Households and small cafés serve food and drinks indoors and on the patio, but have no room for a cart that stands open all year. They need a folding serving cart with two shelves, pushed by hand on wheels. One person opens and folds it without tools, and nothing comes off that could be lost. It must stay open in use, and stay folded when carried by one handle. Folded, it is stored on its wheels against a wall. Bottles are opened at the cart. It stands in rain and dew, so water must run off the shelves, yet a glass with a 50 mm foot must stand steadily anywhere on them.

The maker is a household-goods factory. Between its own halls and local suppliers it has casting, woodworking, moulding, machining, wire, sheet and tube work, welding, plating and painting, and it buys standard hardware.

| Subject | Target or limit |
|---|---|
| Volume | 30,000 a year |
| Open, over everything, wheels in line with the length | at most 950 long, 520 mm deep |
| Handle height | 750 to 980 mm |
| Folded, over everything, wheels as above | at most 350 x 520 mm on the floor, 1,100 mm high |
| Mass | at most 11 kg |
| Clear surface of each shelf | at least 550 x 330 mm |
| Bottles on the lower shelf | up to 400 mm tall |
| Load | 30 kg spread on each shelf; sag at most 5 mm; no lasting bend at 1.5 times |
| Push on a handle, cart loaded, wheels blocked | 150 N, no lasting bend |
| Opening and folding | at most 50 N by hand; 1,000 times |
| Parked, loaded | stays put on a slope of 1 in 50 |
| Crown caps | 32 mm across the skirt, 6 mm tall; 150 N pull |

## Design

## What the limits turn into

- **Shelf load.** 30 kg is 294 N, or 147 N on each long side. The proof load is 441 N. The program lists 335 N a shelf, and 200 N each on handle and opener. The sums here use the brief's loads; a 200 N push on a loaded cart would take one hinge lug past yield.
- **Handle push.** The push acts 847 mm up, and the two shelves are 494 mm apart. The upper shelf must therefore pass on 150 × 847 / 494 = 257 N sideways. Casters 50 mm outside the legs lower this to 257 × 634 / 734 = 222 N; the sums keep the 257 N.
- **Wheels.** Two full shelves and the cart come to about 70 kg, or 17.5 kg a caster. On a floor that lifts one caster, a diagonal pair can see 35 kg each. Casters rated 30 kg would fall short, so they are rated 40 kg, at a somewhat higher price.

## Which way the shelves break

| Choice | Option | Result |
|---|---|---|
| Fold | Halved at mid-length, between two end frames | Chosen |
| | Halved along the length, between front and back frames | Still 550 mm long when folded; the floor space allows 520 |
| | Whole trays on crossed legs | Trays come off |
| Direction | Seam rises | Chosen: load presses the seam shut |
| | Seam drops | Load folds the cart, so the latch carries it all |
| Bracing | Two braces on a slider | Chosen: works by itself |
| | A diagonal stay hooked in by hand | A step to forget |
| Side rim | 5 x 13 mm steel bar | Chosen: 2.5 mm sag |
| | 6 x 13 x 0.8 mm steel tube | 4.7 mm, over 6 mm with the other sags |
| | 5 x 13 mm aluminium bar | A third as stiff: 7.6 mm |

Each half is 320 mm long and turns on a 6 mm rod held in the legs. Folded to 82 degrees, the seams stand up between the frames and the top is at 986 mm. The 494 mm shelf spacing leaves 475 mm for bottles under the hinge lugs. It also clears the folded lower halves, which rise about 320 mm above their rods.

## Keeping an open cart from leaning

Shelves that pivot on the frames form a parallelogram, which would lean under a push. A link rod joins the two rear seam pins, so the upper and lower halves turn alike. Two equal braces run from the lower rear pivots to a slider on that rod, so left and right mirror each other. The slider travels about 233 mm.

The push divides between the braces: 257 / (2 × 295 / 560) = 244 N each. A 6 x 13 x 0.8 mm tube, 560 mm between eyes, buckles at about 900 N. Two folded jaws on the slider flank the rod's flattened end at pin height and take the push there.

## The seam is a hinge and a beam

The seam carries 147 × 634 / 8 = 11,650 Nmm on each side. The pins sit 10 mm below the rims, and the rim ends meet at their top edges, 23 mm above the pins. Each hinge then sees 11,650 / 23 = 507 N. A 1.5 degree undercut keeps the contact at the top.

The same 10 mm gives room for folding, when the undersides face each other. Slat and tie wire together are 9.5 mm deep.

The rim's stress is 11,650 / 141 = 83 MPa, and 124 MPa at proof load, against 235 MPa yield.

## A surface that drains

Seven slats a half, 38 mm wide with 6.5 mm gaps, let water through and hold a glass. Each is a lipped channel of 0.6 mm steel, 5.5 mm deep. A 100 N elbow on one slat alone would give 100 × 374 / 4 / 30.5 = 307 MPa, so a 4 mm wire at mid-width ties the slats together and shares the load. What it leaves on the seam slat, at its free end, has still to be worked out against 235 MPa. The rims stand 13 mm above the slats and keep things aboard.

## Staying open, staying folded

As the shelves come level, a peg on the link rod lands in the slider's notch and a spring leaf snaps over it. Pulling the leaf's tab back takes about 8 N and no tool, and leaves one person a hand free for the seam. Folded, the braces land on nylon discs, and a hook swings across from one upper rod to the other, 93 mm away.

## Frames, handles and opener

The legs curve outward above the upper shelf, which puts the handles up to 107 mm outside the leg centres and leaves room for the feet. The 57 mm handle overhangs the 38 mm leg by 19 mm, for the fingers. The opener is a small channel on the front left leg.

With casters straight under the legs, the folded cart would stand on a 93 mm track, or 51 mm with the wheels swung inward, and a brake pedal turned inward could meet its neighbour. A channel-shaped arm at the foot of each leg therefore carries the caster 50 mm further out. That gives a 193 mm track, or 151 mm with the wheels swung inward, and a pedal turned inward clears the caster opposite, as the two reach 70 + 46 = 116 mm. A wheel swung outward bears 50 + 21 = 71 mm from the leg's centre. With 35 kg on that caster, its leg bends at 343 × 71 / 864 = 28 MPa. Under full load the arms also pull up to 343 × 71 / 494 = 49 N through the lower shelf, which adds up to 25 N to the 507 N on each of its seam hinges.

## Materials and processes at 30,000 a year

| Pieces | Material | Process | What it asks of the shape |
|---|---|---|---|
| Legs | S235 tube, 38 x 19 x 0.8 | Saw, bend, drill | One 220 mm radius, a straight end, holes off the arc |
| Handles, rails, end rims, braces, the shelves' pivot tubes, the rear legs' spacers | S235 tube | Saw, drill | Square cuts; vents where ends are closed |
| Side rims | S235 bar | Saw | One angled cut |
| Slats | S235 strip | Notch, roll-form | One section; tabs that lap the rims |
| Lugs, slider, opener, hook, foot arms and plates | S235 sheet | Stamp, fold | Rounded corners; holes clear of bends |
| Handle caps | DC01 sheet | Stamp | Flat |
| Link rod | S355 | Cut, flatten, pierce | Holes at the shelf spacing |
| Pivot rods, tie wires, keeper | S235 wire | Crop; thread or bend | Stock diameters |
| Hinge and brace rivets | C10C | Cold-head; plate the long ones, paint the short | Shoulder longer than the moving stack |
| Latch leaf | 301 spring stainless | Stamp | One bend |
| Slider guide | Acetal | Mould | Two equal halves, even walls, draft |

The painted steel gets about 60 µm of powder before assembly, since the nylon and acetal must stay out of the oven.

**Bought:** 50 mm swivel casters with M8 stems, rated 40 kg, two of them braked; foot nuts; M6 rivet nuts; nylon bushes, washers and stops; screws, nuts and spring washers.

## Order of assembly

1. Weld four shelf halves and two end frames; weld the peg to the link rod.
2. Coat; press in the bushes and set the rivet nuts.
3. Rivet the braces to the slider; screw the guide round the link rod, with the latch leaf under the screw heads.
4. Rivet the halves together at the seams, with the link rod on the rear pins.
5. Set the frames at the ends and pass the pivot rods in from the rear.
6. Fit the hook, nuts and casters.

## Check against the brief

| Target | Verdict |
|---|---|
| Volume | Processes suit it; line rate to be tested |
| Open size | Met: 848 x 461 mm of 950 x 520; with the brake pedals turned outward, 634 + 100 + 140 = 874 mm long |
| Handle height | Met: 825 to 869 mm, within 750 to 980 |
| Folded size | Met: 308 x 461 x 986 mm of 350 x 520 x 1,100; with the brake pedals turned outward, 93 + 100 + 140 = 333 mm on the floor |
| Mass | Met as modelled: 9.8 kg, about 10.0 kg coated, of 11; the damper, and whatever the 40 kg casters weigh beyond the modelled ones, have 1.0 kg left, to be weighed |
| Clear shelf | Met: 620 x 374 mm, between the tie wires' upturned ends; 550 x 330 needed |
| Bottles | Met: 475 mm for 400 |
| Sag | Met by calculation: rim 2.5, pin play 1.0, slat 0.6, together 4.1 mm of 5 |
| 1.5 times load | To be tested; the seam slats' notched tabs are the doubtful place |
| Handle push | To be tested; at 150 N the tightest are the upper rear hinge's inner lug, about 220 MPa against 235, and its pin's tail, about 260 MPa against some 350 |
| Hand force | Folding met by calculation: latch 8 N; seam 4 × 1.2 kg × 9.81 / 2 plus the rod, about 25 N of 50; friction to be tested. Opening missed over the last 14 degrees, if the shelves are held back by the handles |
| 1,000 folds, rain | To be tested |
| Parking | To be tested; two locked wheels of four need a grip of only 0.04 if all bear alike. They stand on one diagonal; if an uneven floor loads the other, they may not hold, and the other two casters need brakes as well |
| Crown caps | To be tested; 153 MPa at 150 N |
| Nothing comes off; glass stands | Met: every piece stays welded, riveted, screwed or on its rod; a 50 mm foot bridges the 6.5 mm gaps |
| Stays open; stays folded when carried | To be tested |

Trade-offs; the lean on a seam, the shelves' undamped drop and the folded cart's footing stay open, and the model that follows still lacks the damper and can't be released without it:

- Leaning 200 N on the front seam of a loaded shelf gives up to 225 + 83 = 308 MPa in the rim, and about 43,350 / 23 × 2.8 / 14 = 377 MPa in the seam's inner lug, so both can take a set. The rims must be deeper and the lugs thicker, unless the buyer, who has still to be asked, rules that load out.
- A length error at the rim ends moves the seam seven times as much. The latch allows for this, so the seam can lift 4 mm before it holds.
- Nothing damps the shelves as they drop. The user lowers them by the handles, with fingers clear of the seams. Near level the pull on each handle passes 12.5 / tan 14° = 50 N, so the seams may drop the last 75 mm or so. A one-way damper must slow the whole drop, so that nobody has to hold the shelves back, and leave the seams' 25 N to snap the latch. Its place, stroke and force have still to be worked out, and then both have to be tested.
- Folded, the cart stands on a 193 mm track, or 151 mm with the wheels swung inward, and the floor limit leaves only 17 mm more. A tipping test has to show whether that is enough; if not, the buyer must be asked for more floor.
- The casters take foot room under the handles: a brake pedal turned outward reaches 13 mm beyond the handle above it.
- Open, a pedal turned outward reaches 70 mm from its stem, beyond the frame's depth.

design.py (build123d, millimetres) builds the pieces and their assembly, and ends with product, the parts list, where each made piece names the folder of its shop programs. Its other words: bodies: what moves as one, the first standing still; joins: how the copies of a body hold; joints: a tree, each at 0 in the pose drawn; stops: copies that meet at the end of a range; loops: pins that close a linkage; rolls: how it runs on the floor; order: each copy with the way it comes from, and how far; show: about six seconds of the product at work; along: threaded on before the wire is fixed; limbs: a latch, tab or flap that bends as part of its piece; carries: the load of its use; yearly: how many are made in a year; spec: the ratings, loads, sizes and flows of such a product.

FILE: design.py
from math import atan2, cos, degrees, hypot, radians, sin, tan

from build123d import *


# Tube sections: width, depth, wall, corner radius
LEG = (38, 19, 0.8, 1.5)  # legs and cross rails
HANDLE = (57, 19, 0.8, 1.5)
SLIM = (6, 13, 0.8, 1.5)  # end rims and braces
PLATE_T, CHANNEL_T, SHEET_T, BEND_R = 2.5, 2, 1.5, 1.6
PLAY, SIDE_PLAY = 0.3, 1  # between moving faces; at each side of a shelf, where welded sizes add up
WIRE_CHAMFER = 0.5

# Shelf halves: origin at the seam, on the underside of the rim
HALF_L, SHELF_W, LOWER_Z, SHELF_PITCH = 320, 384, 176, 494
RIM_W, RIM_H, RIM_R = 5, SLIM[1], 0.5  # the side rims are solid flat bar
RIM_UNDERCUT = 1.5  # the rim ends meet at their top edges, as far as can be from the pin
SLATS, SLAT_W, SLAT_GAP, SLAT_L = 7, 38, 6.5, 368
SLAT_T, SLAT_H, SLAT_LIP = 0.6, 5.5, 4.5  # a lipped channel, open below
TAB_W, TAB_LAP, TAB_R = 34, 4.5, 0.6  # the slat's face runs on under the side rims
TIE_D, TIE_START, TIE_UP = 4, 4.5, 4.5  # its outer end turns up against the end rim
KNUCKLE_D, KNUCKLE_L, KNUCKLE_OUT = 15, 14, 1

# Seam hinges: the pins lie below the rims, so that load presses the rim ends together
PIN_DROP, EYE_R, EYE_ARC, LUG_L, LUG_TOE, LUG_HEEL = 10, 9, (95, 220), 22, 4, 6
HEAD_D, HEAD_H, HEAD_RIM = 9.5, 2.5, 0.5
PIN_D, PIN_HOLE, TAIL_D, TAIL_HOLE, UPSET_D, UPSET_H = 6, 6.3, 4.5, 4.7, 6.8, 1.6  # shoulder and tail

# Shelf pivots: a rod with M6 ends goes in through the rear leg and screws into a rivet nut in the front leg
ROD_IN, ROD_OUT, ROD_THREAD = 13, 15, 12  # inside the front leg; behind the rear leg
LEG_HOLE, ROD_HOLE = 9, 6.4  # for an M6 rivet nut, or the spacer tube that lines the rear leg
RIVNUT_L, RIVNUT_COLLAR, RIVNUT_FLANGE = 12, 4, 0.5
BUSH_D, BUSH_L, FLANGE_D, FLANGE_T = 8, 6, 12, 1  # nylon bushes in knuckles and braces, and under the rods' nuts
NYLON_T, WAVE_T, WAVE_GAP = 1.6, 0.5, 0.6  # M6 nylon washer and DIN 137 wave washer

# End frames
PIVOT_X, FOOT_Z, BEND_Z, RAIL_Z = 317, 79, 674, 142
LEG_R, LEG_ANGLE, LEG_TIP = 220, 31, 66
FOOT_OUT, ARM_L, ARM_H = 50, 43, 25  # arms carry the casters that far outside the legs, so that the folded cart stands wider
VENT_D, VENT_IN = 4, 8  # vents of the closed tubes
NUT_AF, NUT_H, NUT_OUT, STEM_D, STEM_L = 13, 12, 6, 8, 15  # DIN 6330 M8 nut for an M8 x 15 caster stem
WASHER_D, WASHER_BORE, WASHER_T = 14.8, 8.1, 2  # DIN 127 M8 spring washer, pressed flat
OPENER_W, OPENER_H, OPENER_OUT, OPENER_Z = LEG[0], 35, 10, 632
WINDOW = [(0, 8.5), (13, 8.5), (13, 1), (8.5, -7), (5, -7), (3.5, -5), (0, -5)]  # one half; takes the edge of a 32 mm crown cap
WINDOW_RADII = [4.5, 8, 2.5, 1.5, 1.5]

# Rear linkage; drops and feet are measured down from the upper hinge pin
LINK_D, LINK_OFF, LINK_END = 7, NYLON_T + 0.2, 10
LINK_FLATS = (20, 32)  # lower and upper end
BRACE_X, BRACE_DROP, BRACE_END = 22, 15, 10  # brace ends
EAR_R, SLIDER_W, SLIDER_FOOT, SLIDER_R, NOTCH_R = 8, 30, 60, 3, 5
JAW_GAP, JAW_R, JAW_L, JAW_CORNER = 14.8, PLATE_T, 7, PLATE_T / 2  # the slider's folded jaws flank the link rod's flat at the pin and take the handle push
KEEPER_DROP, KEEPER_L = 14, 12  # a peg on the link rod; open, it rests on the floor of the slider's notch, which takes the shelf load
GUIDE_W, GUIDE_L, GUIDE_T, GUIDE_DROP, GUIDE_BORE = 26, 24, 5, 45, 7.5  # two acetal halves that run on the link rod
GUIDE_WALL, POCKET, DRAFT = 2, (5, 5.5), 1
SCREW_X, SCREW_D, SCREW_L, SCREW_HOLE, SCREW_HEAD, SCREW_WASHER_T = 8.5, 4, 20, 4.3, 8, 0.8  # ISO 7045 M4 through hasp, slider and guide
FOLD, STOP_D = 82, 30  # the braces land on nylon discs on the upper pivot rods

# Latch: a spring leaf on the slider, whose window snaps over the keeper as the cart opens; its thumb tab is pulled back to fold
HASP_T, HASP_R, HASP_FOOT, HASP_BAR, HASP_CORNER = 0.5, 2, 53, 5.5, 4
HASP_FLARE, HASP_TAB, HASP_THROW = 30, 15, 8  # lead-in angle, its length, and the angle that frees the keeper
HASP_LIFT, HASP_PLAY = 4, 1  # it still catches with the seam that much high; beside and under the keeper

# Fold hook: hangs behind the left rear leg, and is swung over the top onto the right pivot rod to keep the cart folded
HOOK_W, HOOK_NOSE, HOOK_SLOT, HOOK_RAKE, HOOK_SWING = 20, 3, 10, 6, (-81.3, 270)  # the raked slot draws itself shut

# Bought casters; front left and rear right are braked, one on each frame
WHEEL_D, WHEEL_W, TRAIL, AXLE_D = 50, 20, 21, 5
CROWN_D, CROWN_Z, CROWN_H, RACE_R, RACE_H, FORK_W, FORK_NOSE = 35, 52, 6, 15.5, 5, 25, -12
PEDAL_PIN, PEDAL_L, PEDAL_W, PEDAL_THROW = (43, 48), 27, 20, 14
SWIVELS = (15, -59, -59, 15)  # front right, rear right, front left, rear left

# Places that follow from the sizes
RIM_Y = SHELF_W / 2
SLAT_PITCH, TAB_Y = SLAT_W + SLAT_GAP, RIM_Y - RIM_W + TAB_LAP
TIE_Z, TIE_X = -SLAT_H - TIE_D / 2, HALF_L - SLIM[0] - TIE_D / 2
END_RIM, END_RIM_L = (SLIM[1], SLIM[0], *SLIM[2:]), SHELF_W - 2 * RIM_W
PIVOT_ZS = [LOWER_Z + up - KNUCKLE_D / 2 for up in (SHELF_PITCH, 0)]
PIN_ZS = [LOWER_Z + up - PIN_DROP for up in (SHELF_PITCH, 0)]
STAKE_Y = RIM_Y - PLATE_T - PLAY  # outer face of the inner lug
LUG_NOTCH_X, LUG_NOTCH_YS = LUG_L + 1 - SLAT_PITCH / 2, (STAKE_Y, PLATE_T - STAKE_Y)  # the seam slat's tabs give way to the lugs
KNUCKLE_Y, LINK_Y = RIM_Y + KNUCKLE_OUT, RIM_Y + LINK_OFF + LINK_D / 2
FRONT_Y, REAR_Y = -(KNUCKLE_Y + FLANGE_T + SIDE_PLAY + RIVNUT_FLANGE), LINK_Y + GUIDE_T  # inner faces of the legs
BACK_Y, BRACE_Y = REAR_Y + LEG[1], REAR_Y - PLAY - FLANGE_T - SLIM[0] / 2
RAIL_L = REAR_Y - FRONT_Y
LEG_Y = (RAIL_L + LEG[1]) / 2
HANDLE_L = RAIL_L + 2 * (LEG[1] - SHEET_T)
HANDLE_SHIFT = (HANDLE[0] - LEG[0]) / 2  # flush with the leg on the inside
HANDLE_VENTS, RAIL_VENTS = [(-HANDLE_SHIFT, HANDLE_L / 2 - VENT_IN)], [(0, 0)]
RIM_VENTS = [(0, s * (END_RIM_L / 2 - VENT_IN)) for s in (-1, 1)]  # they face down and drain when the cart is folded
ROD_L = ROD_IN + RAIL_L + LEG[1] + ROD_OUT
SEAT_Z = FOOT_Z - NUT_OUT - WASHER_T  # the caster's shoulder
FLAT_T, FLAT_W, FLAT_RUN = 0.4 * LINK_D, 1.96 * LINK_D, 1.2 * LINK_D
BRACE_RUN, BRACE_RISE = PIVOT_X - BRACE_X, PIN_ZS[0] - BRACE_DROP - PIVOT_ZS[1]
BRACE_L = hypot(BRACE_RUN, BRACE_RISE)
SHORT_SHOULDER, LONG_SHOULDER = PLATE_T + 2 * PLAY, SLIM[0] + FLANGE_T + 2 * PLAY
KEEPER_Y, LATCH_Y = RIM_Y + LINK_OFF + FLAT_T, REAR_Y + PLATE_T
SCREWS = [(s * SCREW_X, -GUIDE_DROP) for s in (1, -1)]
JAW_BEND = -JAW_R - PLATE_T / 2
HASP_BEND = LINK_D / 2 - KEEPER_DROP + HASP_LIFT + HASP_BAR
HOOK_SPAN = 2 * (PIVOT_X * cos(radians(FOLD)) + (PIVOT_ZS[0] - PIN_ZS[0]) * sin(radians(FOLD)))  # between the pivot rods, folded
HOOK_Y = BACK_Y + NYLON_T + CHANNEL_T


def tube_section(w, h, wall, r):
    with BuildSketch() as section:
        RectangleRounded(w, h, r)
        RectangleRounded(w - 2 * wall, h - 2 * wall, max(r - wall, 0.1), mode=Mode.SUBTRACT)
    return section.sketch


def make_channel(w, h, length):
    """A U along y that opens downward, its edges on z = 0."""
    with BuildPart() as channel:
        with BuildSketch(Plane.XZ):
            RectangleRounded(w, 2 * h, BEND_R + CHANNEL_T)
            RectangleRounded(w - 2 * CHANNEL_T, 2 * (h - CHANNEL_T), BEND_R, mode=Mode.SUBTRACT)
        extrude(amount=length / 2, both=True)
        split(bisect_by=Plane.XY)
    return channel.part


def make_leg(sides):
    """Flares toward +x; the pivot holes pierce the walls on those sides of y."""
    with BuildPart() as leg:
        with BuildLine(Plane.XZ):
            post = Line((0, FOOT_Z + PLATE_T), (0, BEND_Z))
            arc = JernArc(post @ 1, post % 1, LEG_R, -LEG_ANGLE)
            PolarLine(arc @ 1, LEG_TIP, 90 - LEG_ANGLE)
        with BuildSketch(Plane.XY.offset(FOOT_Z + PLATE_T)):
            add(tube_section(*LEG))
        sweep()
        for side in sides:
            with BuildSketch(Plane.XZ):
                with Locations(*[(0, z) for z in PIVOT_ZS]):
                    Circle(LEG_HOLE / 2)
            extrude(amount=-side * LEG[1], mode=Mode.SUBTRACT)
    return leg.part


def make_leg_a():
    return make_leg([1])


def make_leg_b():
    return make_leg([-1])


def make_rear_leg():
    return make_leg([1, -1])


def make_cross_tube(section, length, vents):
    with BuildPart() as tube:
        with BuildSketch(Plane.XZ):
            add(tube_section(*section))
        extrude(amount=length / 2, both=True)
        with BuildSketch():
            with Locations(*vents):
                Circle(VENT_D / 2)
        extrude(amount=-section[1], mode=Mode.SUBTRACT)
    return tube.part


def make_handle():
    return make_cross_tube(HANDLE, HANDLE_L, HANDLE_VENTS)


def make_cross_rail():
    return make_cross_tube(LEG, RAIL_L, RAIL_VENTS)


def make_handle_cap():
    with BuildPart() as cap:
        with BuildSketch():
            RectangleRounded(HANDLE[0], HANDLE[1], HANDLE[3])
        extrude(amount=SHEET_T)
    return cap.part


def make_foot_arm():
    return make_channel(LEG[1], ARM_H, ARM_L)


def make_foot_plate():
    """Origin under the leg, which drains there; the plate runs on under the arm."""
    with BuildPart() as foot:
        with BuildSketch():
            with Locations((ARM_L / 2, 0)):
                RectangleRounded(LEG[0] + ARM_L, LEG[1], LEG[3])
            with Locations((FOOT_OUT, 0)):
                RegularPolygon(NUT_AF / 2 + 0.05, 6, major_radius=False, mode=Mode.SUBTRACT)
            Circle(VENT_D / 2, mode=Mode.SUBTRACT)
        extrude(amount=PLATE_T)
    return foot.part


def window_outline():
    with BuildSketch() as window:
        with BuildLine():
            FilletPolyline(*WINDOW, radius=WINDOW_RADII)
            mirror(about=Plane.YZ)
        make_face()
    return window.sketch


def make_opener():
    with BuildPart() as opener:
        add(make_channel(OPENER_W, OPENER_OUT, OPENER_H))
        extrude(window_outline(), amount=OPENER_OUT, dir=(0, 0, 1), mode=Mode.SUBTRACT)
    return opener.part


def make_round(d, length, bore=0):
    with BuildPart() as bar:
        Cylinder(d / 2, length)
        if bore:
            Hole(bore / 2)
        else:
            chamfer(edges().filter_by(GeomType.CIRCLE), WIRE_CHAMFER)
    return bar.part


def make_pivot_rod():
    return make_round(PIN_D, ROD_L)


def make_tie_wire():
    with BuildPart() as wire:
        with BuildLine(Plane.XZ):
            FilletPolyline((TIE_START, TIE_Z), (TIE_X, TIE_Z), (TIE_X, TIE_UP), radius=TIE_D)
        with BuildSketch(Plane.YZ.offset(TIE_START)):
            with Locations((0, TIE_Z)):
                Circle(TIE_D / 2)
        sweep()
        chamfer(faces().filter_by(GeomType.PLANE).edges(), WIRE_CHAMFER)
    return wire.part


def make_knuckle():
    return make_round(KNUCKLE_D, KNUCKLE_L, BUSH_D)


def make_spacer():
    return make_round(LEG_HOLE, LEG[1], ROD_HOLE)


def make_side_rim():
    with BuildPart() as rim:
        with BuildSketch(Plane.YZ):
            RectangleRounded(RIM_W, RIM_H, RIM_R)
        extrude(amount=HALF_L)
        split(bisect_by=Plane((0, 0, RIM_H / 2), z_dir=(1, 0, tan(radians(RIM_UNDERCUT)))))
    return rim.part


def make_end_rim():
    return make_cross_tube(END_RIM, END_RIM_L, RIM_VENTS)


def make_slat():
    """The face lies on z = 0."""
    with BuildPart() as slat:
        with BuildSketch(Plane.XZ):
            with Locations((0, -SLAT_H / 2)):
                RectangleRounded(SLAT_W, SLAT_H, 2 * SLAT_T)
                RectangleRounded(SLAT_W - 2 * SLAT_T, SLAT_H - 2 * SLAT_T, SLAT_T, mode=Mode.SUBTRACT)
            with Locations((0, -SLAT_H)):
                Rectangle(SLAT_W - 2 * SLAT_LIP, SLAT_H, mode=Mode.SUBTRACT)
        extrude(amount=SLAT_L / 2, both=True)
        with BuildSketch():
            Rectangle(SLAT_W - 4 * SLAT_T, SLAT_L)
            Rectangle(TAB_W, 2 * TAB_Y)
            fillet(vertices().filter_by_position(Axis.X, -TAB_W / 2, TAB_W / 2).filter_by_position(Axis.Y, -SLAT_L / 2, SLAT_L / 2), TAB_R)
        extrude(amount=-SLAT_T)
    return slat.part


def make_seam_slat():
    with BuildPart() as slat:
        add(make_slat())
        with BuildSketch():
            for y, edge in zip(LUG_NOTCH_YS, (Align.MIN, Align.MAX)):
                with Locations((LUG_NOTCH_X, y)):
                    RectangleRounded(SLAT_W, SLAT_W, SLAT_T, align=(Align.MAX, edge))
        extrude(amount=-SLAT_T, mode=Mode.SUBTRACT)
    return slat.part


def make_lug(hole):
    """Origin at the pin; the straight back lies under the rim."""
    with BuildPart() as lug:
        with BuildSketch():
            with BuildLine():
                eye = CenterArc((0, 0), EYE_R, *EYE_ARC)
                Polyline(eye @ 1, (LUG_L, PIN_DROP - LUG_TOE), (LUG_L, PIN_DROP), (LUG_HEEL, PIN_DROP), eye @ 0)
            make_face()
            fillet(vertices().group_by(Axis.X)[-1], PLATE_T / 2)
            Circle(hole / 2, mode=Mode.SUBTRACT)
        extrude(amount=PLATE_T)
    return lug.part


def make_outer_lug():
    return make_lug(PIN_HOLE)


def make_inner_lug():
    return make_lug(TAIL_HOLE)


def make_rivet(shoulder, upset=True):
    """The shoulder stands on z = 0; the tail is upset under a plate, or left straight."""
    spare = UPSET_H * (UPSET_D / TAIL_D) ** 2
    with BuildPart() as rivet:
        with BuildSketch(Plane.XZ):
            with BuildLine():
                tail = ([(0, -PLATE_T - UPSET_H), (UPSET_D / 2, -PLATE_T - UPSET_H), (UPSET_D / 2, -PLATE_T), (TAIL_D / 2, -PLATE_T)]
                        if upset else [(0, -PLATE_T - spare), (TAIL_D / 2, -PLATE_T - spare)])
                rim, crown = (HEAD_D / 2, shoulder + HEAD_RIM), (0, shoulder + HEAD_H)
                Polyline(crown, *tail, (TAIL_D / 2, 0), (PIN_D / 2, 0), (PIN_D / 2, shoulder), (HEAD_D / 2, shoulder), rim)
                TangentArc(crown, rim, tangent=(1, 0))
            make_face()
        revolve(axis=Axis.Z)
    return rivet.part


def make_short_rivet():
    return make_rivet(SHORT_SHOULDER)


def make_long_rivet():
    return make_rivet(LONG_SHOULDER)


def make_link_rod():
    """Origin at the lower hole; both ends are pressed flat, flush with the -y side."""
    ends = (-LINK_END, SHELF_PITCH + LINK_END)
    with BuildPart() as link:
        for end, flat, way in zip(ends, LINK_FLATS, (1, -1)):
            with BuildSketch(Plane.XY.offset(end + way * flat)) as blade:
                with Locations((0, (FLAT_T - LINK_D) / 2)):
                    Rectangle(FLAT_W, FLAT_T)
            with BuildSketch(Plane.XY.offset(end + way * (flat + FLAT_RUN))):
                Circle(LINK_D / 2)
            loft()
            extrude(blade.sketch, amount=flat, dir=(0, 0, -way))
        with Locations((0, 0, ends[0] + LINK_FLATS[0] + FLAT_RUN)):
            Cylinder(LINK_D / 2, ends[1] - ends[0] - sum(LINK_FLATS) - 2 * FLAT_RUN, align=(Align.CENTER, Align.CENTER, Align.MIN))
        with Locations(Plane.XZ):
            with Locations((0, 0), (0, SHELF_PITCH)):
                Hole(PIN_HOLE / 2)
    return link.part


def make_keeper():
    return make_round(LINK_D, KEEPER_L)


def make_brace():
    with BuildPart() as brace:
        with BuildSketch(Plane.YZ.offset(-BRACE_END)):
            add(tube_section(*SLIM))
        extrude(amount=BRACE_L + 2 * BRACE_END)
        with Locations(Plane.XZ):
            with Locations((0, 0), (BRACE_L, 0)):
                Hole(BUSH_D / 2)
    return brace.part


def slider_blank(top):
    """The plate laid flat; origin at the upper hinge pin. The floor of the notch stops against the keeper."""
    wide, floor, notch = BRACE_X + EAR_R, -KEEPER_DROP - LINK_D / 2, JAW_GAP / 2
    with BuildSketch() as plate:
        with BuildLine():
            FilletPolyline((0, floor), (notch, floor), (notch, top), (wide, top), (wide, -BRACE_DROP - EAR_R),
                           (SLIDER_W / 2, GUIDE_L - SLIDER_FOOT), (SLIDER_W / 2, -SLIDER_FOOT), (0, -SLIDER_FOOT),
                           radius=[NOTCH_R, JAW_CORNER, JAW_CORNER, EAR_R, SLIDER_R, SLIDER_R])
            mirror(about=Plane.YZ)
        make_face()
        with Locations((-BRACE_X, -BRACE_DROP), (BRACE_X, -BRACE_DROP)):
            Circle(TAIL_HOLE / 2, mode=Mode.SUBTRACT)
        with Locations(*SCREWS):
            Circle(SCREW_HOLE / 2, mode=Mode.SUBTRACT)
    return plate.sketch


def make_slider_plate():
    with BuildPart() as plate:
        extrude(slider_blank(JAW_BEND + JAW_L), amount=PLATE_T)
        split(bisect_by=Plane.XZ.offset(-JAW_BEND))
        with BuildSketch(Plane.YZ.offset(JAW_GAP / 2), Plane.YZ.offset(-BRACE_X - EAR_R)):
            with BuildLine():
                bend = JernArc((JAW_BEND, PLATE_T / 2), (1, 0), JAW_R + PLATE_T / 2, 90)
                PolarLine(bend @ 1, JAW_L, 90)
            trace(line_width=PLATE_T)
        extrude(amount=BRACE_X + EAR_R - JAW_GAP / 2, dir=(1, 0, 0))
        fillet(edges().filter_by(Axis.Y).group_by(Axis.Z)[-1], JAW_CORNER)
    return plate.part


def make_slider_guide():
    """One half; the face that meets the other lies on z = 0."""
    with BuildPart() as guide:
        with BuildSketch():
            RectangleRounded(GUIDE_W, GUIDE_L, GUIDE_WALL)
        extrude(amount=GUIDE_T, taper=DRAFT)
        with BuildSketch():
            with GridLocations(2 * SCREW_X, GUIDE_L - 2 * GUIDE_WALL - POCKET[1], 2, 2):
                RectangleRounded(*POCKET, GUIDE_WALL / 2)
        extrude(amount=GUIDE_T - GUIDE_WALL, mode=Mode.SUBTRACT)
        with Locations(Plane.XZ):
            Hole(GUIDE_BORE / 2)
        with GridLocations(2 * SCREW_X, 0, 2, 1):
            Hole(SCREW_HOLE / 2)
    return guide.part


def hasp_blank(top):
    """The leaf laid flat; origin at the upper hinge pin."""
    with BuildSketch() as leaf:
        with Locations((0, (top - HASP_FOOT) / 2)):
            RectangleRounded(GUIDE_W, top + HASP_FOOT, HASP_CORNER)
        with Locations((0, (HASP_LIFT - HASP_PLAY) / 2 - KEEPER_DROP)):
            RectangleRounded(LINK_D + 2 * HASP_PLAY, LINK_D + HASP_LIFT + HASP_PLAY, HASP_PLAY, mode=Mode.SUBTRACT)
        with Locations(*SCREWS):
            Circle(SCREW_HOLE / 2, mode=Mode.SUBTRACT)
    return leaf.sketch

def make_latch_hasp():
    with BuildPart() as hasp:
        extrude(hasp_blank(HASP_BEND + HASP_TAB), amount=HASP_T)
        split(bisect_by=Plane.XZ.offset(-HASP_BEND))
        with BuildSketch(Plane.YZ):
            with BuildLine():
                bend = JernArc((HASP_BEND, HASP_T / 2), (1, 0), HASP_R + HASP_T / 2, HASP_FLARE)
                PolarLine(bend @ 1, HASP_TAB, HASP_FLARE)
            trace(line_width=HASP_T)
        extrude(amount=GUIDE_W / 2, both=True)
        fillet(edges().group_by(SortBy.LENGTH)[0].group_by(Axis.Y)[-1], HASP_CORNER)
    return hasp.part


def make_fold_hook():
    """Origin at its pivot; the slot opens toward -y."""
    with BuildPart() as hook:
        with BuildSketch():
            with Locations(((HOOK_SPAN + HOOK_NOSE) / 2, 0)):
                SlotCenterToCenter(HOOK_SPAN + HOOK_NOSE, HOOK_W)
            with Locations(Location((HOOK_SPAN, (BUSH_D - HOOK_SLOT) / 2), -90 - HOOK_RAKE) * Pos(X=HOOK_W / 2)):
                SlotCenterToCenter(HOOK_W, HOOK_SLOT, mode=Mode.SUBTRACT)
            fillet(vertices().filter_by(lambda v: v.X > HOOK_SPAN / 2).sort_by(Axis.Y)[:2], CHANNEL_T)
            Circle(ROD_HOLE / 2, mode=Mode.SUBTRACT)
        extrude(amount=CHANNEL_T)
    return hook.part


def make_flanged(d, length, flange_t, bore):
    """The flange stands on z = 0, the barrel hangs below it."""
    with BuildPart() as sleeve:
        Cylinder(FLANGE_D / 2, flange_t, align=(Align.CENTER, Align.CENTER, Align.MIN))
        Cylinder(d / 2, length, align=(Align.CENTER, Align.CENTER, Align.MAX))
        Hole(bore / 2)
    return sleeve.part


def make_bush():
    return make_flanged(BUSH_D, BUSH_L, FLANGE_T, ROD_HOLE)


def make_rivet_nut():
    with BuildPart() as nut:
        add(make_flanged(LEG_HOLE, RIVNUT_L, RIVNUT_FLANGE, PIN_D))
        Hole(PIN_HOLE / 2, depth=RIVNUT_COLLAR)
    return nut.part

def make_washer(d, t, bore):
    with BuildPart() as washer:
        Cylinder(d / 2, t, align=(Align.CENTER, Align.CENTER, Align.MIN))
        Hole(bore / 2)
    return washer.part


def make_lock_nut(d, flats, body, height):
    with BuildPart() as nut:
        with BuildSketch():
            RegularPolygon(flats / 2, 6, major_radius=False)
        extrude(amount=body)
        with BuildSketch():
            Circle(flats / 2 - 0.3)
        extrude(amount=height)
        fillet(edges().group_by(Axis.Z)[-1], 1)
        Hole(d / 2)
    return nut.part


def make_guide_screw():
    with BuildPart() as screw:
        Cylinder(SCREW_HEAD / 2, 3.1, align=(Align.CENTER, Align.CENTER, Align.MIN))
        fillet(edges().group_by(Axis.Z)[-1], 1.7)
        Cylinder(SCREW_D / 2, SCREW_L, align=(Align.CENTER, Align.CENTER, Align.MAX))
        with Locations((0, 0, 3.1)):
            with PolarLocations(0, 2, angular_range=180):
                Box(4.2, 1, 4, mode=Mode.SUBTRACT)
    return screw.part


def make_foot_nut():
    with BuildPart() as nut:
        with BuildSketch():
            RegularPolygon(NUT_AF / 2, 6, major_radius=False)
            Circle(STEM_D / 2, mode=Mode.SUBTRACT)
        extrude(amount=NUT_H)
    return nut.part


def make_spring_washer():
    return make_washer(WASHER_D, WASHER_T, WASHER_BORE)


def make_caster_stem():
    """Threaded stem, spanner flats and upper race; the floor is z = 0."""
    race = CROWN_Z + CROWN_H
    with BuildPart() as stem:
        with BuildSketch(Plane.XZ):
            with BuildLine():
                FilletPolyline((0, race + RACE_H), (RACE_R, race + RACE_H), (RACE_R, race), radius=4)
                Polyline((RACE_R, race), (STEM_D / 2, race), (STEM_D / 2, CROWN_Z), (7, CROWN_Z), (7, CROWN_Z - 2), (0, CROWN_Z - 2), (0, race + RACE_H))
            make_face()
        revolve(axis=Axis.Z)
        with BuildSketch(Plane.XY.offset(SEAT_Z)):
            RegularPolygon(6, 6, major_radius=False)
        extrude(amount=race + RACE_H - SEAT_Z)
        with BuildSketch(Plane.XY.offset(SEAT_Z)):
            Circle(STEM_D / 2)
        extrude(amount=STEM_L)
    return stem.part


def make_caster_fork(brake):
    axle, reach = (TRAIL, WHEEL_D / 2), PEDAL_PIN[0] + 8 if brake else TRAIL + 2
    with BuildPart() as fork:
        with BuildSketch(Plane.XZ):
            with BuildLine():
                cheek = FilletPolyline((FORK_NOSE, CROWN_Z + SHEET_T), (FORK_NOSE, CROWN_Z - 4), (TRAIL + 4, 12), (reach + 2, CROWN_Z - 9),
                                       (reach, CROWN_Z + SHEET_T), radius=[2, 6, 2])
                Line(cheek @ 0, cheek @ 1)
            make_face()
        extrude(amount=FORK_W / 2, both=True)
        with Locations((0, 0, CROWN_Z)):
            Box(120, FORK_W - 2 * SHEET_T, 60, align=(Align.CENTER, Align.CENTER, Align.MAX), mode=Mode.SUBTRACT)
        with Locations((PEDAL_PIN[0] - 5, 0, CROWN_Z)):
            Box(30, FORK_W - 2 * SHEET_T, 10, align=(Align.MIN, Align.CENTER, Align.CENTER), mode=Mode.SUBTRACT)
        with Locations((0, 0, CROWN_Z + CROWN_H / 2)):
            Cylinder(CROWN_D / 2, CROWN_H)
            Hole(STEM_D / 2 + 0.1, depth=CROWN_H)
        fillet(edges().group_by(Axis.Z)[-1].sort_by(SortBy.LENGTH)[-1], 1.5)
        with Locations(Plane.XZ):
            with Locations(axle):
                Cylinder(4, FORK_W + 3)
                Cylinder(4, FORK_W - 2 * SHEET_T, mode=Mode.SUBTRACT)
                Cylinder(AXLE_D / 2, FORK_W)
            if brake:
                with Locations(PEDAL_PIN):
                    Cylinder(1.5, FORK_W + 1)
    return fork.part


def make_caster_wheel():
    with BuildPart() as wheel:
        Cylinder(WHEEL_D / 2, WHEEL_W)
        fillet(edges().filter_by(GeomType.CIRCLE), 4)
        Hole(AXLE_D / 2 + 0.1)
    return wheel.part


def make_caster_pedal():
    """Origin at its pin; the tongue below it is the brake shoe."""
    with BuildPart() as pedal:
        with BuildSketch(Plane.XZ):
            Polygon((-4, 5.5), (-4, -3.5), (8, -3.5), (PEDAL_L, 0), (PEDAL_L, 2.5), (8, 5.5), align=None)
            Circle(1.6, mode=Mode.SUBTRACT)
        extrude(amount=PEDAL_W / 2, both=True)
        with BuildSketch(Plane.XZ):
            Polygon((-5, 4), (-5, -5), (PEDAL_L, -5), (PEDAL_L, 1), (8, 4), align=None)
        extrude(amount=PEDAL_W / 2 - SHEET_T, both=True, mode=Mode.SUBTRACT)
        with Locations((6.5, 0, -5.5)):
            Box(SHEET_T, PEDAL_W - 6, 20)
    return pedal.part


# Right, left; upper shelf first
TURNS = [(1, Rot()), (-1, Rot(Z=180))]
HALVES = [Pos(Z=LOWER_Z + up) * turn for up in (SHELF_PITCH, 0) for _, turn in TURNS]
FRAMES = [Pos(s * PIVOT_X, (FRONT_Y + REAR_Y) / 2) * turn for s, turn in TURNS]
LEGS = [Pos(s * PIVOT_X, (FRONT_Y + REAR_Y) / 2 + y) * turn for s, turn in TURNS for y in (-LEG_Y, LEG_Y)]
FEET = [Pos(s * (PIVOT_X + FOOT_OUT), (FRONT_Y + REAR_Y) / 2 + y) for s, _ in TURNS for y in (-LEG_Y, LEG_Y)]
CASTERS = [foot * Rot(Z=swivel) for foot, swivel in zip(FEET, SWIVELS)]
GRIP = Pos(LEG_R, 0, BEND_Z) * Rot(Y=LEG_ANGLE) * Pos(HANDLE_SHIFT - LEG_R, 0, LEG_TIP + HANDLE[1] / 2)
FORWARD, BACKWARD = Rot(X=90), Rot(X=-90)  # z toward the front, toward the rear
LATCH = Pos(0, LATCH_Y, PIN_ZS[0])
PIVOTS = [Pos(s * PIVOT_X, 0, z) for z in PIVOT_ZS for s, _ in TURNS]
BRACES = [Pos(s * PIVOT_X, BRACE_Y, PIVOT_ZS[1]) * turn * Rot(Y=degrees(atan2(BRACE_RISE, BRACE_RUN)) - 180) for s, turn in TURNS]
BRACE_EYES = [Pos((place * Pos(X=x)).position) for place in BRACES for x in (0, BRACE_L)]
GUIDE_SCREWS = [Pos(x, LINK_Y, PIN_ZS[0] + z) for x, z in SCREWS]
HOOK_PIVOT, NUT_Y = PIVOTS[1], BACK_Y + BUSH_L + FLANGE_T

if __name__ == "__main__":
    rear_leg, handle, cap, rail, arm, foot = make_rear_leg(), make_handle(), make_handle_cap(), make_cross_rail(), make_foot_arm(), make_foot_plate()
    side_rim, end_rim, slat, seam_slat, tie, knuckle = make_side_rim(), make_end_rim(), make_slat(), make_seam_slat(), make_tie_wire(), make_knuckle()
    outer_lug, inner_lug, short_rivet, long_rivet = make_outer_lug(), make_inner_lug(), make_short_rivet(), make_long_rivet()
    rod, spacer, brace, guide, bush, rivet_nut = make_pivot_rod(), make_spacer(), make_brace(), make_slider_guide(), make_bush(), make_rivet_nut()
    nut, rod_nut, guide_nut, guide_screw = make_foot_nut(), make_lock_nut(PIN_D, 10, 5.2, 7), make_lock_nut(SCREW_D, 7, 3.2, 5), make_guide_screw()
    nylon_washer, wave_washer = (make_washer(FLANGE_D, t, ROD_HOLE) for t in (NYLON_T, WAVE_T))
    guide_washer, stop = make_washer(9, SCREW_WASHER_T, SCREW_HOLE), make_washer(STOP_D, SLIM[0] + FLANGE_T, ROD_HOLE)
    stem, fork, brake_fork, wheel, pedal = make_caster_stem(), make_caster_fork(False), make_caster_fork(True), make_caster_wheel(), make_caster_pedal()
    assembly = Compound(children=[
        LEGS[0] * make_leg_a(),  # Leg A-1
        LEGS[2] * make_leg_b(),  # Leg B-1
        *[place * rear_leg for place in LEGS[1::2]],  # Rear leg
        *[frame * GRIP * handle for frame in FRAMES],  # Handle
        *[frame * GRIP * way * Pos(Z=HANDLE_L / 2) * cap for frame in FRAMES for way in (FORWARD, BACKWARD)],  # Handle cap
        *[frame * Pos(Z=RAIL_Z) * rail for frame in FRAMES],  # Cross rail
        *[place * Pos(Y=BACK_Y + ROD_OUT - ROD_L / 2) * FORWARD * rod for place in PIVOTS],  # Pivot rod
        *[place * Pos(Y=REAR_Y + LEG[1] / 2) * FORWARD * spacer for place in PIVOTS],  # Spacer
        *[place * Pos(Y=FRONT_Y) * BACKWARD * rivet_nut for place in PIVOTS],  # Rivet nut
        *[place * Pos(Y=HOOK_Y + WAVE_GAP if place is HOOK_PIVOT else NUT_Y) * BACKWARD * rod_nut for place in PIVOTS],  # Rod nut
        *[place * Pos((LEG[0] + ARM_L) / 2, 0, FOOT_Z + PLATE_T) * Rot(Z=90) * arm for place in LEGS],  # Foot arm
        *[place * Pos(Z=FOOT_Z) * foot for place in LEGS],  # Foot plate
        *[place * Pos(Z=FOOT_Z - NUT_OUT) * nut for place in FEET],  # Foot nut
        *[place * Pos(Z=SEAT_Z) * make_spring_washer() for place in FEET],  # Spring washer
        Pos(-PIVOT_X, FRONT_Y - LEG[1], OPENER_Z) * FORWARD * make_opener(),  # Opener-1
        *[half * Pos(0, s * (RIM_Y - RIM_W / 2), RIM_H / 2) * side_rim for half in HALVES for s in (-1, 1)],  # Side rim
        *[half * Pos(HALF_L - SLIM[0] / 2, 0, RIM_H / 2) * Rot(Y=-90) * end_rim for half in HALVES],  # End rim
        *[half * Pos(X=SLAT_PITCH / 2) * seam_slat for half in HALVES],  # Seam slat
        *[half * Pos(X=(i + 0.5) * SLAT_PITCH) * slat for half in HALVES for i in range(1, SLATS)],  # Slat
        *[half * tie for half in HALVES],  # Tie wire
        *[half * Pos(PIVOT_X, s * (KNUCKLE_Y - KNUCKLE_L / 2), -KNUCKLE_D / 2) * FORWARD * knuckle for half in HALVES for s in (-1, 1)],  # Knuckle
        *[half * Pos(PIVOT_X, s * KNUCKLE_Y, -KNUCKLE_D / 2) * Rot(X=-90 * s) * bush for half in HALVES for s in (-1, 1)],  # Bush
        *[place * Pos(Y=SLIM[0] / 2) * BACKWARD * bush for place in BRACE_EYES],  # Bush
        *[place * Pos(Y=NUT_Y - FLANGE_T) * BACKWARD * bush for place in PIVOTS if place is not HOOK_PIVOT],  # Bush
        *[place * Pos(Y=REAR_Y) * FORWARD * stop for place in PIVOTS[:2]],  # Fold stop
        *[half * Pos(0, RIM_Y, -PIN_DROP) * FORWARD * outer_lug for half in HALVES],  # Outer lug
        *[half * Pos(0, PLATE_T - STAKE_Y, -PIN_DROP) * FORWARD * inner_lug for half in HALVES],  # Inner lug
        *[Pos(0, -STAKE_Y, z) * FORWARD * short_rivet for z in PIN_ZS],  # Short rivet
        *[Pos(0, STAKE_Y, z) * BACKWARD * long_rivet for z in PIN_ZS],  # Long rivet
        *[Pos(s * BRACE_X, REAR_Y, PIN_ZS[0] - BRACE_DROP) * FORWARD * long_rivet for s, _ in TURNS],  # Long rivet
        Pos(0, LINK_Y, PIN_ZS[1]) * make_link_rod(),  # Link rod-1
        *[Pos(0, RIM_Y + (LINK_OFF - NYLON_T) / 2, z) * BACKWARD * nylon_washer for z in PIN_ZS],  # Nylon washer
        Pos(0, KEEPER_Y + KEEPER_L / 2, PIN_ZS[0] - KEEPER_DROP) * BACKWARD * make_keeper(),  # Keeper-1
        *[place * brace for place in BRACES],  # Brace
        LATCH * FORWARD * make_slider_plate(),  # Slider plate-1
        *[Pos(0, LINK_Y, PIN_ZS[0] - GUIDE_DROP) * way * guide for way in (BACKWARD, FORWARD)],  # Slider guide
        LATCH * FORWARD * Rot(Y=180) * make_latch_hasp(),  # Latch hasp-1
        *[place * Pos(Y=GUIDE_T + PLATE_T + HASP_T) * BACKWARD * guide_screw for place in GUIDE_SCREWS],  # Guide screw
        *[place * Pos(Y=-GUIDE_T) * FORWARD * guide_washer for place in GUIDE_SCREWS],  # Guide washer
        *[place * Pos(Y=-GUIDE_T - SCREW_WASHER_T) * FORWARD * guide_nut for place in GUIDE_SCREWS],  # Guide nut
        HOOK_PIVOT * Pos(Y=BACK_Y) * BACKWARD * nylon_washer,  # Nylon washer-3
        HOOK_PIVOT * Pos(Y=HOOK_Y) * FORWARD * Rot(Z=-90) * make_fold_hook(),  # Fold hook-1
        HOOK_PIVOT * Pos(Y=HOOK_Y + (WAVE_GAP - WAVE_T) / 2) * BACKWARD * wave_washer,  # Wave washer-1
        *[place * stem for place in FEET],  # Caster stem
        *[place * fork for place in CASTERS[::3]],  # Caster fork
        *[place * brake_fork for place in CASTERS[1:3]],  # Brake fork
        *[place * Pos(TRAIL, 0, WHEEL_D / 2) * FORWARD * wheel for place in CASTERS],  # Caster wheel
        *[place * Pos(PEDAL_PIN[0], 0, PEDAL_PIN[1]) * pedal for place in CASTERS[1:3]],  # Brake pedal
    ])

PAINT, PLATED, NYLON = "#7cdccd paint", "zinc steel", {"finish": "black plastic", "material": "PA6"}
S235, S355, DC01, C10C = "mild steel S235", "structural steel S355", "steel DC01", "cold-heading steel C10C"
MADE = {"Leg A": S235, "Leg B": S235, "Rear leg": S235, "Handle": S235, "Handle cap": DC01, "Cross rail": S235, "Pivot rod": S235, "Spacer": S235,
        "Foot arm": S235, "Foot plate": S235, "Opener": S235, "Side rim": S235, "End rim": S235, "Slat": S235, "Seam slat": S235, "Tie wire": S235, "Knuckle": S235,
        "Outer lug": S235, "Inner lug": S235, "Short rivet": C10C, "Long rivet": C10C, "Link rod": S355, "Keeper": S235, "Brace": S235,
        "Slider plate": S235, "Slider guide": "acetal (POM)", "Latch hasp": "stainless spring steel 301", "Fold hook": S235}
SPECIAL = {"Short rivet": {"set": True}, "Long rivet": {"set": True, "finish": PLATED}, "Slider guide": {"finish": "black plastic"},
           "Latch hasp": {"finish": "stainless steel", "flexible": True},
           "Pivot rod": {"threads": [{"male": True, "d": PIN_D, "pitch": 1, "from": [0, 0, s * ROD_L / 2], "to": [0, 0, s * (ROD_L / 2 - ROD_THREAD)]} for s in (-1, 1)]}}
CASTER = {"bought": "swivel caster 50 mm, M8 x 15 stem, 40 kg", "finish": "chrome", "material": "steel"}
X, Y, Z = [1, 0, 0], [0, 1, 0], [0, 0, 1]
LEFT, FRONT, DOWN = [-1, 0, 0], [0, -1, 0], [0, 0, -1]


def copies(piece, group, each):
    return [f"{piece}-{group * each + i + 1}" for i in range(each)]


def put(names, way, travel=40):
    return {"put": names, "from": way, "travel": travel}


def shelf_half(i):
    """Copies, joins and steps of one half. The slats' tabs are resistance welded under the rims, the wire across their lips over copper mandrels.
    The rest is TIG welded, the lugs on a jig pin that is set from the rim's end. The bushes go in after coating."""
    rims, knuckles, bushes = (copies(piece, i, 2) for piece in ("Side rim", "Knuckle", "Bush"))
    end, tie, outer, inner, seam = (f"{piece}-{i + 1}" for piece in ("End rim", "Tie wire", "Outer lug", "Inner lug", "Seam slat"))
    slats = [seam, *copies("Slat", i, SLATS - 1)]
    welds = [(piece, other) for piece in [*rims, tie] for other in [end, *slats]] + [(end, other) for other in knuckles]
    welds += [*zip(knuckles, rims), (inner, rims[0]), (inner, seam), (outer, rims[1])]
    joins = [[*pair, "weld"] for pair in welds] + [[*pair, "press"] for pair in zip(bushes, knuckles)]
    steps = [{"put": [end]}, put(rims, Z), put(slats, DOWN), put([tie], DOWN), put([outer, inner, *knuckles], DOWN),
             *[put([bush], way) for bush, way in zip(bushes[::-1] if i % 2 else bushes, (FRONT, Y))]]
    return [end, *rims, *slats, tie, outer, inner, *knuckles, *bushes], joins, steps


def end_frame(i):
    """Copies, joins and steps of one frame, TIG welded flat in a jig; caps, spacers and handle seams are ground flush. The rivet nuts go in after coating."""
    legs, feet, nuts = [("Leg A-1", "Leg B-1")[i], f"Rear leg-{i + 1}"], copies("Foot plate", i, 2), copies("Foot nut", i, 2)
    arms = copies("Foot arm", i, 2)
    grip, bar, caps, opener = f"Handle-{i + 1}", f"Cross rail-{i + 1}", copies("Handle cap", i, 2)[::1 - 2 * i], ["Opener-1"] * i
    spacers, rivet_nuts = ([f"{piece}-{i + n}" for n in (1, 3)] for piece in ("Spacer", "Rivet nut"))
    welds = [(leg, other) for leg in legs for other in (grip, bar)] + [(grip, c) for c in caps] + [(legs[1], c) for c in spacers]
    welds += [*zip(legs, caps), *zip(legs, arms), *zip(legs, feet), *zip(arms, feet), *zip(feet, nuts), *zip(opener, legs)]
    joins = [[*pair, "weld"] for pair in welds] + [[c, legs[0], "crimp"] for c in rivet_nuts]
    steps = [{"put": [bar]}, put(legs[:1], FRONT), put(legs[1:], Y), put([grip], Z), put([caps[0], *opener], FRONT), put([caps[1], *spacers], Y),
             put(arms, (X, LEFT)[i]), put(feet, DOWN), put(nuts, DOWN), put(rivet_nuts, Y, 20)]
    return [*legs, grip, bar, *caps, *arms, *feet, *nuts, *spacers, *rivet_nuts, *opener], joins, steps


def hinge(name, on, moves, at, axis=FRONT, **more):
    return {"name": name, "type": "hinge", "on": on, "moves": moves, "at": list(at), "axis": list(axis), **more}


def spot(place, x, z):
    return list((place * Pos(x, 0, z)).position)


HALF_NAMES = ["upper right", "upper left", "lower right", "lower left"]
SHELVES, ENDS = [shelf_half(i) for i in range(4)], [end_frame(i) for i in range(2)]
HINGE_RIVETS = ["Short rivet-1", "Long rivet-1", "Short rivet-2", "Long rivet-2"]
FORKS = ["Caster fork-1", "Brake fork-1", "Brake fork-2", "Caster fork-2"]
AXLES = [[-sin(radians(a)), cos(radians(a)), 0] for a in SWIVELS]
BRACE_BUSHES = [copies("Bush", i, 2) for i in (4, 5)]
ON_RODS = [["Pivot rod-1", "Pivot rod-3", "Rod nut-1", "Rod nut-3", "Fold stop-1", "Bush-13", "Bush-14"],
           ["Pivot rod-2", "Pivot rod-4", "Rod nut-2", "Rod nut-4", "Fold stop-2", "Bush-15", "Nylon washer-3", "Wave washer-1"]]
GUIDE_FIXINGS = [copies(piece, 0, 2) for piece in ("Guide screw", "Guide washer", "Guide nut")]
UNLATCHED = {"latch": HASP_THROW}
HASP_ROOT = SCREW_HEAD / 2 - GUIDE_DROP

product = {
    "name": "Folding serving cart",
    "yearly": 30000,
    "pieces": {
        **{name: {"folder": name.lower().replace(" ", "_"), "material": material, "finish": PAINT, **SPECIAL.get(name, {})} for name, material in MADE.items()},
        "Foot nut": {"bought": "DIN 6330 M8 nut, unplated", "finish": PAINT, "material": "steel", "grams": 9,
                     "threads": [{"male": False, "d": STEM_D, "pitch": 1.25, "from": [0, 0, 0], "to": [0, 0, NUT_H]}]},
        "Spring washer": {"bought": "DIN 127 M8 spring washer", "finish": PLATED, "material": "spring steel", "grams": 2},
        "Rivet nut": {"bought": "M6 knurled steel rivet nut, low head", "finish": PLATED, "material": "steel", "grams": 3,
                      "threads": [{"male": False, "d": PIN_D, "pitch": 1, "from": [0, 0, -RIVNUT_COLLAR], "to": [0, 0, -RIVNUT_L]}]},
        "Bush": {"bought": "nylon flanged bush 6.4 x 8 x 7", **NYLON, "grams": 0.2},
        "Fold stop": {"bought": "nylon spacer 6.4 x 30 x 7", **NYLON, "grams": 5},
        "Rod nut": {"bought": "ISO7040 M6"}, "Nylon washer": {"bought": "NYLON M6"}, "Wave washer": {"bought": "DIN137 M6"},
        "Guide screw": {"bought": "ISO7045 M4x20"}, "Guide washer": {"bought": "ISO7089 M4"}, "Guide nut": {"bought": "ISO10511 M4"},
        "Caster stem": {**CASTER, "grams": 30, "threads": [{"male": True, "d": STEM_D, "pitch": 1.25, "from": [0, 0, SEAT_Z], "to": [0, 0, SEAT_Z + STEM_L]}]},
        "Caster fork": {**CASTER, "grams": 40}, "Brake fork": {**CASTER, "grams": 45}, "Brake pedal": {**CASTER, "grams": 12},
        "Caster wheel": {**CASTER, "finish": "black plastic", "material": "PP", "grams": 25},
    },

    "bodies": {
        **{name: ENDS[i][0] + ON_RODS[i] + copies("Spring washer", i, 2) + copies("Caster stem", i, 2) for i, name in ((1, "left frame"), (0, "right frame"))},
        **{name: half[0] + [rivet] for name, half, rivet in zip(HALF_NAMES, SHELVES, HINGE_RIVETS)},
        "link": ["Link rod-1", "Keeper-1", *copies("Nylon washer", 0, 2)],
        "slider": ["Slider plate-1", *copies("Slider guide", 0, 2), "Long rivet-3", "Long rivet-4", "Latch hasp-1", *sum(GUIDE_FIXINGS, [])],
        "right brace": ["Brace-1", *BRACE_BUSHES[0]], "left brace": ["Brace-2", *BRACE_BUSHES[1]], "hook": ["Fold hook-1"],
        **{f"fork {i + 1}": [name] for i, name in enumerate(FORKS)},
        **{f"wheel {i}": [f"Caster wheel-{i}"] for i in range(1, 5)},
        **{f"pedal {i}": [f"Brake pedal-{i}"] for i in (1, 2)},
    },
    "joins": [
        *[join for part in SHELVES + ENDS for join in part[1]],
        ["Keeper-1", "Link rod-1", "weld"],
        *[[bush, f"Brace-{i + 1}", "press"] for i, pair in enumerate(BRACE_BUSHES) for bush in pair],
        *[[rivet, f"Inner lug-{i + 1}", "stake"] for i, rivet in enumerate(HINGE_RIVETS)],
        *[[f"Long rivet-{i}", "Slider plate-1", "stake"] for i in (3, 4)],
    ],

    "joints": [
        # The latch holds it open, the hook holds it folded
        hinge("fold", "left frame", "upper left", (-PIVOT_X, 0, PIVOT_ZS[0]), range=[0, FOLD], after=UNLATCHED, holds_by=["Latch hasp-1", "Keeper-1"]),
        hinge("seam", "upper left", "upper right", (0, 0, PIN_ZS[0])),
        hinge("right pivot", "upper right", "right frame", (PIVOT_X, 0, PIVOT_ZS[0])),
        hinge("link pivot", "upper left", "link", (0, LINK_Y, PIN_ZS[0])),
        hinge("lower left pivot", "left frame", "lower left", (-PIVOT_X, 0, PIVOT_ZS[1])),
        hinge("lower right pivot", "right frame", "lower right", (PIVOT_X, 0, PIVOT_ZS[1])),
        hinge("left brace pivot", "left frame", "left brace", (-PIVOT_X, BRACE_Y, PIVOT_ZS[1])),
        hinge("right brace pivot", "right frame", "right brace", (PIVOT_X, BRACE_Y, PIVOT_ZS[1])),
        {"name": "slide", "type": "slide", "on": "link", "moves": "slider", "at": [0, LINK_Y, PIN_ZS[0] - GUIDE_DROP], "axis": DOWN},
        hinge("hook", "left frame", "hook", (-PIVOT_X, HOOK_Y, PIVOT_ZS[0]), Y, range=list(HOOK_SWING), after={**UNLATCHED, "fold": FOLD},
              holds_by=["Wave washer-1", "Fold hook-1"]),
        *[hinge(f"swivel {i + 1}", ("right frame", "left frame")[i // 2], f"fork {i + 1}", spot(place, 0, CROWN_Z), Z) for i, place in enumerate(CASTERS)],
        *[hinge(f"roll {i + 1}", f"fork {i + 1}", f"wheel {i + 1}", spot(place, TRAIL, WHEEL_D / 2), AXLES[i]) for i, place in enumerate(CASTERS)],
        *[hinge(f"brake {i}", f"fork {i + 1}", f"pedal {i}", spot(CASTERS[i], *PEDAL_PIN), AXLES[i], range=[0, PEDAL_THROW],
                holds_by=[f"Brake pedal-{i}", f"Brake fork-{i}"]) for i in (1, 2)],
    ],
    "limbs": [{"name": "latch", "of": "Latch hasp-1", "box": [[-GUIDE_W, HASP_ROOT, -1], [GUIDE_W, HASP_FOOT, HASP_TAB]],
               "at": [0, LATCH_Y + HASP_T / 2, PIN_ZS[0] + HASP_ROOT], "axis": LEFT, "range": [0, HASP_THROW]}],
    "loops": [
        {"between": ["lower left", "link"], "at": [0, LINK_Y, PIN_ZS[1]], "axis": Y},
        {"between": ["lower right", "lower left"], "at": [0, 0, PIN_ZS[1]], "axis": Y},
        *[{"between": [name, "slider"], "at": [s * BRACE_X, BRACE_Y, PIN_ZS[0] - BRACE_DROP], "axis": Y} for s, name in ((1, "right brace"), (-1, "left brace"))],
    ],
    "stops": [{"joint": "fold", "at": 0, "between": ["Side rim-1", "Side rim-4"]},
              {"joint": "fold", "at": 0, "between": ["Slider plate-1", "Keeper-1"]},
              {"joint": "fold", "at": FOLD, "between": ["Brace-1", "Fold stop-1"]},
              *[{"joint": "hook", "at": end, "between": ["Fold hook-1", "Bush-13"]} for end in HOOK_SWING]],
    "order": [
        # Each weldment and each loose steel piece is coated by itself, before anything that moves is put together
        *[{"group": name, "steps": part[2]} for name, part in zip([*HALF_NAMES, "right frame", "left frame"], SHELVES + ENDS)],
        {"group": "link", "steps": [{"put": ["Link rod-1"]}, put(["Keeper-1"], Y)]},
        *[{"group": f"brace {i + 1}", "steps": [{"put": [f"Brace-{i + 1}"]}, put(pair, Y)]} for i, pair in enumerate(BRACE_BUSHES)],
        {"group": "linkage", "steps": [{"put": ["Slider plate-1"]}, put(["@brace 1"], FRONT), put(["@brace 2"], FRONT), put(["Long rivet-3", "Long rivet-4"], FRONT),
                                       put(["Slider guide-1"], FRONT), put(["@link"], FRONT), put(["Slider guide-2"], FRONT), put(["Latch hasp-1"], Y),
                                       *[put(pair, way) for pair, way in zip(GUIDE_FIXINGS, (Y, FRONT, FRONT))]]},
        # The rivets are set on an orbital riveter, which leaves their shoulders as they are; its offset head reaches the tails from below the slats
        {"put": ["@upper left"]}, put(["@upper right"], X), put(["Short rivet-1"], FRONT),
        put(["Nylon washer-1"], Y), put(["@linkage"], Y), put(["Long rivet-1"], Y),
        put(["@lower left"], FRONT), put(["@lower right"], X), put(["Short rivet-2"], FRONT), put(["Nylon washer-2"], DOWN), put(["Long rivet-2"], Y),
        # The rods go in with thread locker; their nuts are only run up until they touch
        put(["@right frame"], X, 60), put(["@left frame"], LEFT, 60), put(copies("Fold stop", 0, 2), Z), put(copies("Pivot rod", 0, 4), Y, ROD_L + 20),
        put(["Bush-13", "Bush-14", "Bush-15", "Nylon washer-3"], Y), put(["Fold hook-1"], Y), put(["Wave washer-1"], Y), put(copies("Rod nut", 0, 4), Y),
        put(copies("Spring washer", 0, 4), DOWN),
        *[put([f"Caster stem-{i + 1}", name, f"Caster wheel-{i + 1}", *[f"Brake pedal-{i}"] * (i in (1, 2))], DOWN) for i, name in enumerate(FORKS)],
    ],
    "show": [{"move": {f"swivel {i + 1}": -a for i, a in enumerate(SWIVELS)}, "seconds": 0.3}, {"move": {"roll": -200}, "seconds": 0.8},
             {"move": UNLATCHED, "seconds": 0.3}, {"move": {"fold": FOLD}, "seconds": 1.5}, {"move": {"hook": HOOK_SWING[1]}, "seconds": 0.9},
             {"move": {"hook": 0}, "seconds": 0.7}, {"move": {"fold": 0}, "seconds": 1.4}, {"move": {"latch": 0}, "seconds": 0.2}],
    "rolls": {"along": X, "wheels": [[f"roll {i}", f"Caster wheel-{i}"] for i in range(1, 5)]},
    "carries": [{"on": copies("Seam slat", shelf, 2) + copies("Slat", shelf, 2 * (SLATS - 1)), "newtons": 335} for shelf in (0, 1)],
    "spec": {"size": [848, 506, 869], "grams": 9840,
             "loads": [{"on": "Handle-2", "newtons": 200, "way": X}, {"on": "Opener-1", "newtons": 200, "way": FRONT}]},
}
